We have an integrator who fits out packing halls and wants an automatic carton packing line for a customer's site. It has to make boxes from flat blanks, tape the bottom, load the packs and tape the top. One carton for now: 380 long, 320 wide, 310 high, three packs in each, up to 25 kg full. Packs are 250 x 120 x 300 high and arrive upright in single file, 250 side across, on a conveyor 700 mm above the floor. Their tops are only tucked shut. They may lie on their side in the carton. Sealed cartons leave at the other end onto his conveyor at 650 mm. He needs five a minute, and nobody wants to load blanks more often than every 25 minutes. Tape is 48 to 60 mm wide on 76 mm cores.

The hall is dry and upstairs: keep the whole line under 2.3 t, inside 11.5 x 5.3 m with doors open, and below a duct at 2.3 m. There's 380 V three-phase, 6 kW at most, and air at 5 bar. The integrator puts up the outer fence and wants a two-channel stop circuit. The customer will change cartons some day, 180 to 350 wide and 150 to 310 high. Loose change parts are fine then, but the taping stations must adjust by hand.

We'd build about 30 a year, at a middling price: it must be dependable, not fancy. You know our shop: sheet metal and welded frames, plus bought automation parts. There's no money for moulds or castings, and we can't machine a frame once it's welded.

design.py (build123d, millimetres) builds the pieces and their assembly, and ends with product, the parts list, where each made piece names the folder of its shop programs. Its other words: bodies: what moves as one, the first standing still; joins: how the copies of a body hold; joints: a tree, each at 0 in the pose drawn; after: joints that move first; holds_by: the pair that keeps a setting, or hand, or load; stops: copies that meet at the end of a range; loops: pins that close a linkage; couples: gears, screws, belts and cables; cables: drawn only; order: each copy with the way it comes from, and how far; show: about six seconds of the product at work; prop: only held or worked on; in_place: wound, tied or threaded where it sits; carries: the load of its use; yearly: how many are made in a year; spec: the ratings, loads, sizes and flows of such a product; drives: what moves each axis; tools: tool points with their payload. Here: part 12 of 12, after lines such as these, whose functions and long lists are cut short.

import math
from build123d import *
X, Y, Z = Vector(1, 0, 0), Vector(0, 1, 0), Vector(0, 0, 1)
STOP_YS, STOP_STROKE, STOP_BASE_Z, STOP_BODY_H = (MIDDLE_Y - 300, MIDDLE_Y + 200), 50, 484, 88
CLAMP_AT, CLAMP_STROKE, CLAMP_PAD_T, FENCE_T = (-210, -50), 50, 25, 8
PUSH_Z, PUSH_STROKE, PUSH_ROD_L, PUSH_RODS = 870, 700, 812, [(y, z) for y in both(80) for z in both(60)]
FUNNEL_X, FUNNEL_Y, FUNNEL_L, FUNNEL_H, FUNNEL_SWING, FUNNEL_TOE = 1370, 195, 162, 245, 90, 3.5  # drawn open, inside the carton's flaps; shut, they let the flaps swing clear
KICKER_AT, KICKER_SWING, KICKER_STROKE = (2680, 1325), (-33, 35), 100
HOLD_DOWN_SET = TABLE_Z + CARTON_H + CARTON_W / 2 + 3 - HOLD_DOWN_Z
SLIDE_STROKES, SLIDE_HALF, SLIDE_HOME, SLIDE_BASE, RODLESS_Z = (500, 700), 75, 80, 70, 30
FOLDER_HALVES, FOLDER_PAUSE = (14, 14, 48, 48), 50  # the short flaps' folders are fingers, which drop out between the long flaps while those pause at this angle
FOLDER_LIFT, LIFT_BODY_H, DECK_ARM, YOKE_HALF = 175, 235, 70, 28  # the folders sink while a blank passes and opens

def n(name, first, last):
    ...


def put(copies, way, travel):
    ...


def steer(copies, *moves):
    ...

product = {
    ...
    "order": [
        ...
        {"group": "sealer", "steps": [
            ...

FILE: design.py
            steer("Nut M8-20", [-45, 0, 0], [0, -120, 0]), put("@screen 1", X, 80), put("@screen 2", Z, 925), put(n("Button screw M5x16", 57, 58), -X, 65),
            put(n("Button screw M5x16", 59, 60), X, 65), put(n("Button screw M5x16", 61, 64), Y, 95), put(n("Tube plug 40", 9, 12), Z, 30), put("Screen pane-1", X, 15),
            put("Screen pane-2", Z, 920), put("Bow handle-1", -X, 15), put(n("Button screw M6x16", 115, 116), X, 70), put(n("Button screw M5x16", 65, 70), X, 35),
            put(n("Button screw M5x16", 71, 76), -X, 35), put("@sealer head", Z, 25), put(n("Button screw M5x20", 1, 4), -Z, 35),
            put(n("Guide shaft", 7, 8), Z, 400), put(n("Button screw M8x20", 53, 54), -Z, 35), put("Bridge-1", Z, 135), put(n("Button screw M5x16", 81, 84), Z, 100),
            put(n("Button screw M8x16", 71, 72), Z, 100), put(n("Button screw M6x16", 127, 130), Y, 35), put(n("Nut M6", 7, 10), -Y, 85),
            put(n("Motor sprocket", 7, 8), Z, 95), put(n("Set screw M6x8", 65, 66), Y, 35), {"put": ["Lift chain-1"], "in_place": "wound"},
            put(n("Guard pillar", 7, 8), Z, 90), put("Bridge lid-1", Z, 20), put(n("Button screw M6x12", 33, 34), Z, 25), put("Lift crank-1", Z, 45),
            put("Set screw M6x8-67", -Y, 30)]},
        {"group": "shell 2", "steps": [
            {"put": ["Erector cabinet floor-1"]}, put("Erector cabinet lower side-1", Z, 15), put("Erector cabinet hinge side-1", Z, 15),
            put("Erector cabinet side-1", Z, 15), put("Erector cabinet back-1", Y, 20), put(n("Erector cabinet rail", 1, 2), -Y, 35), put("Earth stud-2", -Y, 15),
            put("Erector cabinet roof-1", Z, 15), put(n("Rivet nut M5", 41, 44), X, 25), put(n("Rivet nut M5", 45, 48), -X, 25), put(n("Rivet nut M5", 131, 136), -Y, 25),
            put(n("Rivet nut M5", 143, 144), -X, 25), put(n("Rivet nut M5", 145, 148), X, 25)]},
        {"group": "cabinet 2", "steps": [
            {"put": ["@shell 2"]}, put("Filter fan-1", X, 45), put("Inlet filter-1", -X, 15), put(n("Button screw M5x16", 25, 28), X, 35),
            put(n("Button screw M5x16", 29, 32), -X, 35), put(["Castor-1", "Castor wheel-1"], -Z, 15), put(["Castor-2", "Castor wheel-2"], -Z, 15),
            put(n("Button screw M8x20", 21, 28), -Z, 100), put(n("Nut M8", 1, 8), Z, 55), put("Erector entry plate-1", Z, 15),
            put(n("Button screw M5x16", 37, 40), Z, 70), put("Stop button-3", X, 65), put("Ring nut-3", -X, 60), put("Air cock-2", -X, 15),
            put(n("Button screw M5x16", 149, 150), -X, 30), put(n("Button screw M5x12", 91, 94), X, 25)]},
        {"group": "erector frame", "steps": [
            {"put": ["Near post-1"]}, put("Cross beam-1", X, 15), put("Near post-2", X, 15), put("Cross beam-2", Y, 65), put(n("Long side beam", 1, 3), Y, 15),
            put("Long side beam-4", Y, 15), put(n("Mid post", 1, 2), Y, 15), put(n("Short side beam", 1, 2), Y, 15), put(n("Side rail", 1, 2), Y, 15),
            put(n("End post", 1, 2), Y, 15), put(["Cross rail-1", "Cross rail-3", "Cross rail-2"], Z, 65), put(n("Erector post cap", 1, 6), Z, 15),
            put("Cross beam-3", -Y, 90), put("Cross beam-4", Y, 90), put("Castor beam-1", -Z, 65), put(n("Hold-down guide", 1, 2), Y, 85), put("Lift bearer-1", -Z, 15),
            put("Slide bearer-1", -X, 15), put("Erector post cap-7", -Y, 15), put("Erector post cap-8", Y, 15), put("Pick end-1", -X, 25),
            put("Pick cylinder bracket-1", Y, 15), put("Pick end-2", Y, 15), put(n("Slide end", 1, 2), X, 15), put(n("Magazine beam", 1, 2), X, 15),
            put(n("Magazine leg", 1, 2), -Z, 15), put(n("Magazine bar", 1, 2), Z, 15), put(n("Rail bearer", 1, 2), X, 600), put(n("Blank runner", 1, 2), X, 615),
            put(n("Blank lip", 1, 2), Z, 35), put(n("Blank finger", 1, 2), -X, 60), put("Blank guide-1", X, 1295), put("Feed end-1", Z, 75),
            put("Feed motor bracket-1", -X, 15), put("Eye tab-1", -Y, 15), put("Feed end-2", X, 15), put(n("Rivet nut M8", 7, 14), -Z, 30),
            put(n("Rivet nut M8", 15, 18), Z, 30), put(n("Rivet nut M6", 175, 180), Z, 30), put(n("Rivet nut M5", 73, 80), -X, 25), put(n("Rivet nut M5", 81, 82), Y, 25),
            put(n("Rivet nut M5", 83, 96), X, 25), put(n("Rivet nut M8", 37, 40), -Y, 30), put(n("Rivet nut M5", 69, 72), Y, 25), put(n("Rivet nut M6", 181, 184), X, 30)]},
        {"group": "magazine inner leg 1", "steps": [
            {"put": ["Magazine inner leg-1"]}, put("Leg foot plate-13", -Z, 15), put(n("Rivet nut M8", 3, 4), X, 30)]},
        {"group": "magazine foot 1", "steps": [
            {"put": ["Levelling foot-25"]}, put("Lock nut-33", Z, 90)]},
        {"group": "magazine leg 1", "steps": [
            {"put": ["@magazine inner leg 1"]}, put("@magazine foot 1", -Z, 100)]},
        {"group": "magazine inner leg 2", "steps": [
            {"put": ["Magazine inner leg-2"]}, put("Leg foot plate-14", -Z, 15), put(n("Rivet nut M8", 5, 6), X, 30)]},
        {"group": "magazine foot 2", "steps": [
            {"put": ["Levelling foot-26"]}, put("Lock nut-34", Z, 90)]},
        {"group": "magazine leg 2", "steps": [
            {"put": ["@magazine inner leg 2"]}, put("@magazine foot 2", -Z, 100)]},
        {"group": "arm frame 1", "steps": [
            {"put": ["Erector arm plate-1"]}, put("Erector belt backing-1", Z, 15), put(n("Arm hanger", 1, 2), -Z, 15), put(n("Motor seat web", 1, 2), -Z, 15),
            put("Motor seat-1", -Z, 15), put(n("Steady pillar", 1, 2), Z, 15), put("Take-up lug-1", -Z, 15)]},
        {"group": "idler 1", "steps": [
            {"put": ["Idler pulley-1"]}, put(["Ball bearing-1", "Ball bearing ring-1"], -Z, 25), put(["Ball bearing-2", "Ball bearing ring-2"], Z, 25),
            put("Idler axle-1", -Z, 100), put("Thick washer-13", Z, 15), put("Button screw M8x16-29", Z, 35)]},
        {"group": "steady 1", "steps": [
            {"put": ["Steady plate-1"]}, put(["Ball bearing-9", "Ball bearing ring-9"], -Z, 25)]},
        {"group": "arm 1", "steps": [
            {"put": ["@arm frame 1"]}, put(n("Guide bush", 1, 2), X, 40), put(["Flange unit-15", "Flange unit ring-15"], -X, 90),
            put(n("Cap screw M10x25", 29, 30), -Z, 55), put("Pulley shaft-1", Z, 125), put("Set screw M6x8-35", X, 25), put("Parallel key-8", Y, 20),
            put("Coupling-1", -Z, 50), put(["Gear motor-6", "Gear motor shaft-6"], -Z, 60), put(n("Button screw M8x16", 13, 16), Z, 35), put("Set screw M6x8-39", -X, 35),
            put("Set screw M6x8-40", -X, 25), put("Parallel key-12", Y, 20), put("Drive pulley-1", Z, 110), put("Set screw M6x8-47", -X, 45), put("@idler 1", Z, 15),
            steer("Eye bolt-1", [20, 0, 0], [0, 0, -40]), put("Cap screw M8x35-3", -Z, 35), {"put": ["Erector belt-1"], "in_place": "wound"}, put("Nut M8-9", -Y, 35),
            put("@steady 1", Z, 30), put(n("Button screw M8x20", 41, 42), Z, 35), put("Erector arm cover-1", Z, 130), put(n("Button screw M5x12", 61, 63), X, 30)]},
        {"group": "arm frame 2", "steps": [
            {"put": ["Erector arm plate-2"]}, put("Erector belt backing-2", Z, 15), put(n("Arm hanger", 3, 4), -Z, 15), put(n("Motor seat web", 3, 4), -Z, 15),
            put("Motor seat-2", -Z, 15), put(n("Steady pillar", 3, 4), Z, 15), put("Take-up lug-2", -Z, 15)]},
        {"group": "idler 2", "steps": [
            {"put": ["Idler pulley-2"]}, put(["Ball bearing-3", "Ball bearing ring-3"], -Z, 25), put(["Ball bearing-4", "Ball bearing ring-4"], Z, 25),
            put("Idler axle-2", -Z, 100), put("Thick washer-14", Z, 15), put("Button screw M8x16-30", Z, 35)]},
        {"group": "steady 2", "steps": [
            {"put": ["Steady plate-2"]}, put(["Ball bearing-10", "Ball bearing ring-10"], -Z, 25)]},
        {"group": "arm 2", "steps": [
            {"put": ["@arm frame 2"]}, put(n("Guide bush", 3, 4), X, 40), put(["Flange unit-16", "Flange unit ring-16"], X, 90),
            put(n("Cap screw M10x25", 31, 32), -Z, 55), put("Pulley shaft-2", Z, 125), put("Set screw M6x8-36", -X, 25), put("Parallel key-9", -Y, 20),
            put("Coupling-2", -Z, 50), put(["Gear motor-7", "Gear motor shaft-7"], -Z, 60), put(n("Button screw M8x16", 17, 20), Z, 35), put("Set screw M6x8-41", X, 35),
            put("Set screw M6x8-42", X, 25), put("Parallel key-13", -Y, 20), put("Drive pulley-2", Z, 110), put("Set screw M6x8-48", X, 45), put("@idler 2", Z, 15),
            steer("Eye bolt-2", [20, 0, 0], [0, 0, -40]), put("Cap screw M8x35-4", -Z, 35), {"put": ["Erector belt-2"], "in_place": "wound"}, put("Nut M8-10", -Y, 35),
            put("@steady 2", Z, 30), put(n("Button screw M8x20", 43, 44), Z, 35), put("Erector arm cover-2", Z, 130), put(n("Button screw M5x12", 64, 66), -X, 30)]},
        {"group": "erector belts", "steps": [
            {"put": ["Erector width screw-1", *n("Width nut", 1, 2)]}, put("@arm 1", X, 80), put(["Erector width screw-2", *n("Width nut", 3, 4)], -X, 215),
            put("@arm 2", -X, 80), put(n("Button screw M5x16", 41, 44), -X, 35), put(n("Button screw M5x16", 45, 48), X, 35), put(n("Erector cross shaft", 1, 2), X, 560),
            put(n("Parallel key", 16, 17), Y, 25), put(n("Shaft sprocket", 4, 5), X, 100), put(n("Set screw M6x8", 51, 52), Z, 30),
            {"put": ["Erector width chain-1"], "in_place": "wound"}]},
        {"group": "erector seat", "steps": [
            {"put": ["Erector bed tie-1"]}, put("Erector seat rail-1", Z, 15), put("Erector bed tie-2", -Z, 15), put("Erector seat rail-2", Z, 15),
            put(n("Rivet nut M6", 161, 164), -Z, 30)]},
        {"group": "erector bed", "steps": [
            {"put": ["@erector belts"]}, put("Left erector side-1", -X, 45), steer("@erector seat", [40, 0, 0], [0, 0, -120]), put("Right erector side-1", X, 45),
            put(["Button screw M8x16-37", "Button screw M8x16-39"], X, 35), put(["Button screw M8x16-38", "Button screw M8x16-40"], -X, 35)]},
        {"group": "deck", "steps": [
            {"put": ["Folder deck-1"]}, put(n("Deck web", 1, 2), Z, 15), put("Deck cap-1", Z, 15), put(n("Folder stand", 1, 8), Z, 15),
            put(n("Folder cylinder lug", 1, 4), Z, 15)]},
        {"group": "folder flap 1", "steps": [
            {"put": ["Folder lever-1"]}, put("Folder finger-1", Y, 15), put("Folder lever-2", -Y, 15)]},
        {"group": "folder 1", "steps": [
            {"put": ["@folder flap 1"]}, put("Pivot bush-1", -X, 25), put("Pivot bush-2", X, 25)]},
        {"group": "folder flap 2", "steps": [
            {"put": ["Folder lever-3"]}, put("Folder finger-2", -Y, 15), put("Folder lever-4", Y, 15)]},
        {"group": "folder 2", "steps": [
            {"put": ["@folder flap 2"]}, put("Pivot bush-3", X, 25), put("Pivot bush-4", -X, 25)]},
        {"group": "folder flap 3", "steps": [
            {"put": ["Folder lever-5"]}, put("Folder plate-1", X, 15), put("Folder lever-6", -X, 15)]},
        {"group": "folder 3", "steps": [
            {"put": ["@folder flap 3"]}, put("Pivot bush-5", Y, 25), put("Pivot bush-6", -Y, 25)]},
        {"group": "folder flap 4", "steps": [
            {"put": ["Folder lever-7"]}, put("Folder plate-2", -X, 15), put("Folder lever-8", X, 15)]},
        {"group": "folder 4", "steps": [
            {"put": ["@folder flap 4"]}, put("Pivot bush-7", -Y, 25), put("Pivot bush-8", Y, 25)]},
        {"group": "folders", "steps": [
            {"put": ["@deck"]}, put("@folder 1", Z, 180), put("@folder 2", Z, 180), put("@folder 3", Z, 180), put("@folder 4", Z, 180),
            put(["Pivot screw-1", "Pivot screw-4"], X, 35), put(n("Pivot screw", 2, 3), -X, 35), put(["Pivot screw-5", "Pivot screw-8"], -Y, 35),
            put(n("Pivot screw", 6, 7), Y, 35), put(["Round cylinder-1", "Round cylinder rod-1"], X, 25), put(["Round cylinder-2", "Round cylinder rod-2"], -X, 25),
            put(["Round cylinder-3", "Round cylinder rod-3"], -Y, 25), put(["Round cylinder-4", "Round cylinder rod-4"], Y, 25), put("Pivot screw-9", X, 45),
            put("Pivot screw-10", -X, 45), put("Pivot screw-11", -Y, 45), put("Pivot screw-12", Y, 45), put("Rod pivot screw-1", X, 45), put("Rod pivot screw-2", -X, 45),
            put("Rod pivot screw-3", -Y, 45), put("Rod pivot screw-4", Y, 45)]},
        {"group": "paddle frame", "steps": [
            {"put": ["Carriage-1"]}, put("Paddle post-1", X, 15), put("Square bar-2", X, 15)]},
        {"group": "paddle", "steps": [
            {"put": ["@paddle frame"]}, put("Tube plug 40-14", Z, 30), put("Tube plug 40-15", X, 30), put(n("Ball bush", 1, 2), -X, 15),
            put(n("Button screw M6x16", 133, 140), X, 35), put(["Rodless cylinder slider-2", "Long rodless cylinder-1"], -X, 20),
            put(n("Button screw M6x16", 141, 144), X, 35), put(n("Long slide shaft", 1, 2), Y, 145)]},
        {"group": "pick frame", "steps": [
            {"put": ["Pick carriage-1"]}, put("Pick arm-1", Y, 15), put("Cup plate-1", X, 15), put("Wing knuckle-1", X, 15), put("Top wing knuckle-1", X, 15),
            put("Tapped lug-7", Z, 15)]},
        {"group": "wing frame", "steps": [
            {"put": ["Wing-1"]}, put(n("Wing lever", 1, 2), X, 15)]},
        {"group": "wing", "steps": [
            {"put": ["@wing frame"]}, put("Pivot bush-9", -Z, 25), put("Pivot bush-10", Z, 25), put(n("Suction cup", 1, 4), X, 25)]},
        {"group": "pick", "steps": [
            {"put": ["@pick frame"]}, put("Tube plug 40-13", Y, 30), put(n("Pick ball bush", 1, 4), -Y, 15), put(n("Button screw M8x20", 55, 70), Y, 40),
            put(["Rodless cylinder slider-1", "Rodless cylinder-1"], -Y, 20), put(n("Button screw M6x20", 91, 94), Y, 35), put(n("Pick shaft", 1, 2), X, 250),
            put("@wing", X, 85), put("Pivot screw-13", Z, 35), put("Pivot screw-14", -Z, 35), put(n("Suction cup", 5, 8), X, 25),
            put(["Round cylinder-5", "Round cylinder rod-5"], Z, 25), put(["Pivot screw-15", "Rod pivot screw-5"], Z, 45)]},
        {"group": "follower frame", "steps": [
            {"put": ["Follower shoe-1"]}, put("Follower sleeve-1", X, 35), put("Follower post-1", -X, 15), put("Follower toe-1", -Y, 15), put("Follower brace-1", X, 15)]},
        {"group": "follower", "steps": [
            {"put": ["@follower frame"]}, put("Tube plug 30-1", Z, 30), put("Tube plug 30-2", -Y, 30), put("Tube plug 30-3", -Z, 30), put("Guide bush-15", -X, 45), put("Guide bush-16", X, 45),
            put("Feed shaft-1", X, 910), put("Stop collar-1", -X, 35), put("Stop collar-2", X, 55), put(n("Set screw M6x8", 68, 69), Z, 25), put("Lead nut-3", -X, 40),
            put(n("Button screw M5x16", 85, 86), -X, 35), put("Feed screw-1", -X, 650), put(["Flange unit-28", "Flange unit ring-28"], -X, 75),
            put("Set screw M6x8-73", Z, 25), put("Feed coupling-1", -X, 35), put("Set screw M6x8-71", Z, 25)]},
        {"group": "hold-down beam", "steps": [
            {"put": ["Hold-down beam-1"]}, put(n("Hold-down shoe", 1, 2), -Y, 15), put(n("Rivet nut M8", 35, 36), Y, 30)]},
        {"group": "hold-down plate", "steps": [
            {"put": ["Hold-down plate-1"]}, put("Hold-down rib-1", Z, 40)]},
        {"group": "side door", "steps": [
            {"put": ["Side door-1"]}, put("Switch tag-1", -X, 15), put("Grab bar-1", X, 15), put(n("Button screw M5x16", 99, 100), -X, 35),
            put(["Hinge leaf-1", "Hinge flap-1"], X, 15), put(["Hinge leaf-2", "Hinge flap-2"], X, 15), put(n("Button screw M5x20", 5, 8), X, 45),
            put(n("Nut M5", 1, 4), -X, 25)]},
        {"group": "chassis 2", "steps": [
            {"put": ["Chassis-2"]}, put(n("Rivet nut M5", 103, 106), -Y, 25), put(n("Rivet nut M5", 109, 112), -Y, 25), put(n("DIN rail", 4, 5), -Y, 15),
            put("End bracket-7", -X, 35), put("Cap screw M5x25-9", -Y, 40), put("Side main switch-1", X, 150), put("Terminals-3", -X, 110), put("Breaker-3", X, 130),
            put("Inverter-6", X, 150), put("Power supply-2", X, 150), put("Inverter-7", X, 150), put("Safety relay-3", X, 115), put("Stepper drive-1", X, 115),
            put("Contactor-3", X, 130), put("Network switch-2", X, 115), put("Terminals-4", X, 150), put("PLC-2", X, 180), put("Terminals-5", X, 110),
            put("End bracket-9", -X, 35), put(["End bracket-8", "End bracket-10"], X, 35), put(n("Cap screw M5x25", 10, 12), -Y, 40), put("Valve island-2", -Y, 15),
            put("Vacuum ejector-1", -Y, 15), put(n("Button screw M5x20", 11, 12), -Y, 90), put(n("Button screw M5x20", 13, 14), -Y, 80), put("Air set-3", -Y, 15),
            put(n("Button screw M6x12", 45, 46), Y, 45)]},
        {"group": "door leaf 2", "steps": [
            {"put": ["Erector cabinet door-1"]}, put("Door frame-1", -Y, 15), put("Earth stud-4", Y, 35), put(n("Rivet nut M5", 119, 124), -Y, 25)]},
        {"group": "cabinet door 2", "steps": [
            {"put": ["@door leaf 2"]}, put(["Cabinet lock-2", "Cabinet lock tongue-2"], Y, 40), put(["Cabinet lock-3", "Cabinet lock tongue-3"], Y, 40),
            put(n("Button screw M5x12", 87, 90), -Y, 30), put(["Hinge leaf-11", "Hinge flap-11"], -Y, 15), put(["Hinge leaf-12", "Hinge flap-12"], -Y, 15),
            put(["Hinge leaf-13", "Hinge flap-13"], -Y, 15), put(n("Button screw M5x16", 125, 130), -Y, 40)]},
        {"group": "erector", "steps": [
            {"put": ["@cabinet 2"]}, put("@erector frame", Y, 20), put("@magazine leg 1", -Z, 200), put("@magazine leg 2", -Z, 200),
            put(n("Button screw M8x20", 29, 32), X, 35), put(["Castor-3", "Castor wheel-3"], -Z, 15), put(["Castor-4", "Castor wheel-4"], -Z, 15),
            put(n("Button screw M8x20", 33, 40), -Z, 100), steer("@erector bed", [40, 0, 0], [0, 1185, 0]),
            put([*n("Button screw M8x20", 49, 50), "Button screw M8x20-52"], Z, 100), put("Button screw M8x20-51", Z, 130),
            steer(["Tape head-1", "Tape roll-1"], [0, -10, 0], [0, 0, 627.98]), put(n("Peel shim", 1, 4), Z, 110), put(n("Button screw M6x16", 99, 100), X, 35),
            put(n("Button screw M6x16", 101, 102), -X, 35), put(n("Button screw M6x16", 107, 110), -Z, 35), put(["Flange unit-19", "Flange unit ring-19"], X, 80),
            put(["Flange unit-20", "Flange unit ring-20"], -X, 50), put(["Flange unit-21", "Flange unit ring-21"], X, 80),
            put(["Flange unit-22", "Flange unit ring-22"], -X, 50), put(["Set screw M6x8-55", "Set screw M6x8-57"], -Y, 25),
            put(["Set screw M6x8-56", "Set screw M6x8-58"], Y, 25), put([*n("Cap screw M10x25", 37, 38), *n("Cap screw M10x25", 41, 42)], X, 55),
            put([*n("Cap screw M10x25", 39, 40), *n("Cap screw M10x25", 43, 44)], -X, 55), steer("Nut M10-1", [-45, 0, 0], [0, -30, 0]),
            put(["Nut M10-2", "Nut M10-6"], -X, 45), steer("Nut M10-3", [45, 0, 0], [0, -30, 0]), put(["Nut M10-4", "Nut M10-8"], X, 45), put("Nut M10-5", -X, 165),
            put("Nut M10-7", X, 165), put("Hand crank-1", X, 45), put("Set screw M6x8-63", Z, 25), put(["Folder lift cylinder-1", "Folder lift plate-1"], Z, 15),
            put(n("Button screw M6x20", 89, 90), -Z, 40), put("@folders", Z, 255), put(n("Button screw M6x16", 131, 132), Z, 35), put("Skid-1", Y, 40),
            steer("Skid-2", [0, 0, 200], [0, 420, 0]), put([*n("Button screw M6x12", 35, 36), *n("Button screw M6x12", 41, 42)], -X, 25),
            put(n("Button screw M6x12", 37, 40), X, 25), put("@paddle", Z, 215), steer("@pick", [0, 75, 0], [0, 0, -25], [-900, 0, 0]),
            put(n("Peel shim", 13, 15), Y, 45), put(n("Peel shim", 16, 18), X, 45), put(n("Button screw M8x20", 71, 73), -X, 40),
            put(n("Button screw M8x20", 74, 76), X, 40), put(n("Button screw M8x20", 77, 78), -Y, 40), put("Button screw M8x20-79", -Y, 40),
            put(n("Button screw M8x20", 80, 81), Y, 40), steer("Button screw M8x20-82", [0, 40, 0], [0, 0, 30]), put("Photo eye-5", Y, 55),
            put("Photo eye nut-5", -Y, 50), put("Near magazine rail-1", X, 1295), put("Far magazine rail-1", Z, 30), put(n("Button screw M6x16", 145, 150), Z, 95),
            put("@follower", Z, 80), put("Peel shim-19", Z, 60), put(n("Cap screw M10x25", 55, 56), -X, 40), put(["Feed motor-1", "Feed motor shaft-1"], -X, 35),
            put(n("Button screw M5x12", 73, 76), X, 25), put("Set screw M6x8-70", Z, 25), put("Button screw M8x20-83", -X, 40), put("Button screw M8x20-84", X, 40),
            put(["Flange unit-27", "Flange unit ring-27"], X, 80), put("Set screw M6x8-72", Z, 25), put(n("Cap screw M10x25", 53, 54), X, 55), put("Hand crank-3", X, 45),
            put("Set screw M6x8-74", Z, 25), put(n("Tube plug 50", 1, 3), X, 30), put(["Tube plug 50-4", "Tube plug 50-6"], -Y, 30),
            put(["Tube plug 50-5", "Tube plug 50-7"], Y, 30), put("@hold-down beam", Y, 15), put(n("Star knob", 15, 16), -Y, 40), put("@hold-down plate", Y, 385),
            put(n("Button screw M8x20", 85, 86), Y, 35), put(n("Balancer", 1, 2), Y, 15), put(n("Button screw M5x16", 87, 90), Y, 30), put("Long side panel-1", -X, 15),
            put("Short side panel-1", -X, 15), put(n("Button screw M5x16", 91, 98), -X, 35), put("Door switch-1", X, 55), put(n("Cap screw M5x25", 1, 2), Y, 40),
            put("@side door", X, 40), put(["Hinge leaf-3", "Hinge flap-3"], Y, 45), put(["Hinge leaf-4", "Hinge flap-4"], X, 15),
            put(["Hinge leaf-5", "Hinge flap-5"], X, 15), put(["Hinge leaf-6", "Hinge flap-6"], Z, 130), put(["Hinge leaf-7", "Hinge flap-7"], X, 15),
            put(n("Button screw M5x16", 101, 114), X, 45), steer("Button screw M8x16-73", [0, -35, 0], [30, 0, 0]),
            steer("Button screw M8x16-74", [0, -35, 0], [30, 0, 0]), steer("Button screw M8x16-75", [0, -35, 0], [-30, 0, 0]),
            steer("Button screw M8x16-76", [0, -35, 0], [-30, 0, 0]), steer("@chassis 2", [0, -25, 0], [40, 0, 0], [0, -300, 0]),
            put(["Button screw M5x12-81", *n("Button screw M5x12", 83, 84)], Y, 30), put("Button screw M5x12-82", Y, 90), put(n("Nut M5", 9, 12), -Y, 35),
            steer("Ring nut-2", [3, 0, 0], [0, -60, 0], [60, 0, 0]), put("Switch handle-2", -X, 40), put("@cabinet door 2", -Y, 40),
            put(n("Button screw M5x16", 137, 142), -Y, 45), put(n("Rivet nut M5", 137, 138), Y, 25), put("Stop box-1", Y, 15),
            put(n("Button screw M5x16", 143, 144), Y, 30), put(n("Button screw M6x12", 47, 50), X, 25)]},
        {"put": ["@packer frame"]}, put("@packer foot 1", -Z, 55), put("@packer foot 2", -Z, 55), put("@packer foot 3", -Z, 55), put("@packer foot 4", -Z, 55),
        put("@collator stand 1", -Y, 105), put("@collator stand 2", Y, 105), put(n("Button screw M6x20", 1, 8), Z, 35),
        steer("@conveyor 3", [-20, 0, 0], [0, 0, 700], [-200, 0, 0]), put(["Button screw M6x20-49", "Button screw M6x20-51"], -Z, 35),
        steer("Button screw M6x20-50", [0, 0, -35], [30, 0, 0]), steer("Button screw M6x20-52", [0, 0, -35], [30, 0, 0]),
        steer("Button screw M6x20-53", [0, 0, -35], [30, 0, 0]), put("Button screw M6x20-54", -Z, 35), steer("Button screw M6x20-55", [0, 0, -35], [30, 0, 0]),
        put("Button screw M6x20-56", -Z, 155), put(n("Guide post", 1, 4), Z, 15), put(n("Button screw M5x12", 23, 30), Z, 90), put("Eye post-1", X, 20),
        put(n("Button screw M5x12", 39, 40), X, 35), put("Photo eye-1", -X, 55), put("Photo eye nut-1", X, 50), put(n("Green guide", 1, 4), -Y, 520),
        put(n("Button screw M5x12", 31, 34), -X, 55), put(n("Button screw M5x12", 35, 38), X, 55), put("End stop-1", Z, 40), put(n("Button screw M5x16", 1, 4), Z, 35),
        put(n("Flanged ball bush", 1, 4), -X, 15), put(n("Button screw M5x16", 5, 12), -X, 100), put(["Pusher cylinder-1", "Pusher cylinder rod-1"], -X, 70),
        put(n("Button screw M6x20", 57, 60), X, 50), put("Pusher head-1", X, 40), put("Rod nut-1", X, 30), put(n("Guide shaft", 1, 4), -X, 125),
        put(n("Button screw M8x20", 13, 16), X, 35), put("Pusher yoke-1", -X, 15), put(n("Button screw M8x20", 17, 20), -X, 35), put("Pusher face-1", X, 30),
        put(n("Button screw M5x12", 41, 42), -Y, 30), put(n("Button screw M5x12", 43, 44), Y, 30), put("Tube plug 50x80-1", -Y, 30), put("Tube plug 50x80-2", Y, 30),
        put("Tube plug 50x80-3", -Y, 30), put("Tube plug 50x80-4", Y, 30), put(["Rotary actuator-1", "Rotary actuator shaft-1"], -Z, 55),
        put(["Rotary actuator-2", "Rotary actuator shaft-2"], -Z, 55), put(["Button screw M6x20-61", "Button screw M6x20-63"], Z, 65),
        put(["Button screw M6x20-62", "Button screw M6x20-64"], Z, 35), put("@funnel plate 1", Z, 40), put("@funnel plate 2", Z, 40),
        put("Set screw M6x8-28", (-0.9981, 0.061, 0), 15), put("Set screw M6x8-27", (-0.9981, -0.061, 0), 15),
        put(["Rotary actuator-3", "Rotary actuator shaft-3"], -Y, 55), put(n("Button screw M6x20", 65, 66), Y, 35), put("@flap lifter", Y, 40),
        put("Set screw M6x8-29", -Z, 25), put("@tipper", Z, 140), put(n("Cap screw M10x25", 25, 26), Y, 55), put(n("Cap screw M10x25", 27, 28), -Y, 55),
        put(["Pivot shim-1", "Pivot shim-3"], Y, 15), put(["Tipper cylinder-1", "Tipper cylinder rod-1"], Y, 45), put(["Pivot shim-2", "Pivot shim-4"], Y, 15),
        put("Tipper pivot screw-1", Y, 75), put("Tipper pivot screw-2", Y, 70), put("@inner stand 1", -Y, 105), put("@inner stand 2", Y, 105),
        put([*n("Button screw M6x20", 71, 72), *n("Button screw M6x20", 74, 78)], Z, 35), put("Button screw M6x20-73", Z, 35), put("@section 3", Z, 190),
        put("@section 1", -Y, 45), put("@section 2", Y, 45), steer("Button screw M6x20-79", [0, 0, -35], [30, 0, 0]),
        steer("Button screw M6x20-80", [0, 0, -35], [30, 0, 0]), steer("Button screw M6x20-81", [0, 0, -35], [30, 0, 0]),
        steer("Button screw M6x20-82", [0, 0, -35], [30, 0, 0]), steer("Button screw M6x20-83", [0, 0, -35], [55, 0, 0]),
        steer("Button screw M6x20-84", [0, 0, -35], [55, 0, 0]), steer("Button screw M6x20-85", [0, 0, -35], [55, 0, 0]),
        steer("Button screw M6x20-86", [0, 0, -35], [55, 0, 0]), put("Link plate-2", -Y, 140), put("Link plate-4", Y, 140),
        put([*n("Button screw M6x12", 13, 14), *n("Button screw M6x12", 19, 20)], X, 25),
        put([*n("Button screw M6x12", 15, 18), *n("Button screw M6x12", 25, 26)], -X, 25), put(n("Button screw M6x12", 23, 24), -X, 30),
        steer("@cabinet 1", [0, -100, 0], [-905.5, 0, 0]), put(n("Button screw M6x20", 87, 88), Z, 65), put(n("Cabinet spacer", 1, 2), Y, 70),
        put(n("Cap screw M8x35", 1, 2), -Z, 90), put("Air cock-1", Y, 15), put(n("Button screw M5x16", 147, 148), Y, 30), put("@chassis 1", Y, 15),
        put(n("Button screw M5x12", 77, 80), -Y, 30), put(n("Nut M5", 5, 8), Y, 35), put("@pendant", Z, 485), put(n("Cap screw M8x35", 7, 10), Z, 60),
        put(n("Nut M8", 21, 24), -Z, 530), put("@cabinet door 1", Y, 40), put(n("Button screw M5x16", 131, 136), Y, 45), put("Carton-1", Y, 395),
        put(n("Door switch", 2, 3), X, 70), put(n("Door switch", 4, 5), -X, 70), put("Door switch-6", -Y, 70), put("Door switch-7", Y, 70),
        put(n("Cap screw M5x25", 13, 20), -Z, 40), put(n("Cap screw M5x25", 21, 24), -Z, 40), put("@door 1", X, 35), put("@door 2", X, 35), put("@door 3", -X, 35),
        put("@door 4", -X, 35), put("@door 5", -Y, 35), put("@door 6", Y, 35), put(n("Button screw M5x16", 187, 198), X, 45),
        put(n("Button screw M5x16", 199, 210), -X, 45), put(n("Button screw M5x16", 211, 216), -Y, 45), put(n("Button screw M5x16", 217, 222), Y, 45),
        put("@conveyor 2", -Y, 15), put("@conveyor 1", X, 15), put(n("Product pack", 1, 2), Z, 15), put("@table", Z, 15), put("@sealer", Z, 15), put("@erector", Z, 15),
    ],
    "show": [
        {"move": {"folder lift": -FOLDER_LIFT, "hold-down": HOLD_DOWN_SET, "belt 1": 200, "belt 2": 200, "collator": 215}, "seconds": 0.6},
        {"move": {"pick": SLIDE_STROKES[0], "blank feed": -20, "pusher": PUSH_STROKE, "kicker": KICKER_SWING[0]}, "seconds": 1.2},
        {"move": {"pick": 0, "wing": 90, "pusher": 0}, "seconds": 1.2},
        {"move": {"folder lift": 0, "funnel 1": FUNNEL_SWING, "funnel 2": FUNNEL_SWING, "flap lifter": FUNNEL_SWING, "carton stop 2": STOP_STROKE}, "seconds": 0.8},
        {"move": {"folder 1": 90, "folder 2": 90, "tipper": 22, "kicker": KICKER_SWING[1]}, "seconds": 0.45},
        {"move": {"folder 3": FOLDER_PAUSE, "folder 4": FOLDER_PAUSE, "tipper": 45}, "seconds": 0.4},
        {"move": {"folder 1": 0, "folder 2": 0, "tipper": 68}, "seconds": 0.45},
        {"move": {"folder 3": 90, "folder 4": 90, "tipper": 90, "kicker": 0}, "seconds": 0.4},
        {"move": {"paddle": SLIDE_STROKES[1], "carton clamp": CLAMP_STROKE, "carton stop 2": 0, **{f"side belt {k}": 500 for k in (1, 2, 3, 4)},
                  **{f"roller motor {k}": 500 for k in (1, 2, 3)}}, "seconds": 1.4},
    ],
    "carries": [{"on": ["Cradle plate-1"], "newtons": 250}, {"on": n("Table roller", 6, 12), "newtons": 250}],
    "spec": {"grams": 2000000, "volts": 380, "watts": 6000},
}
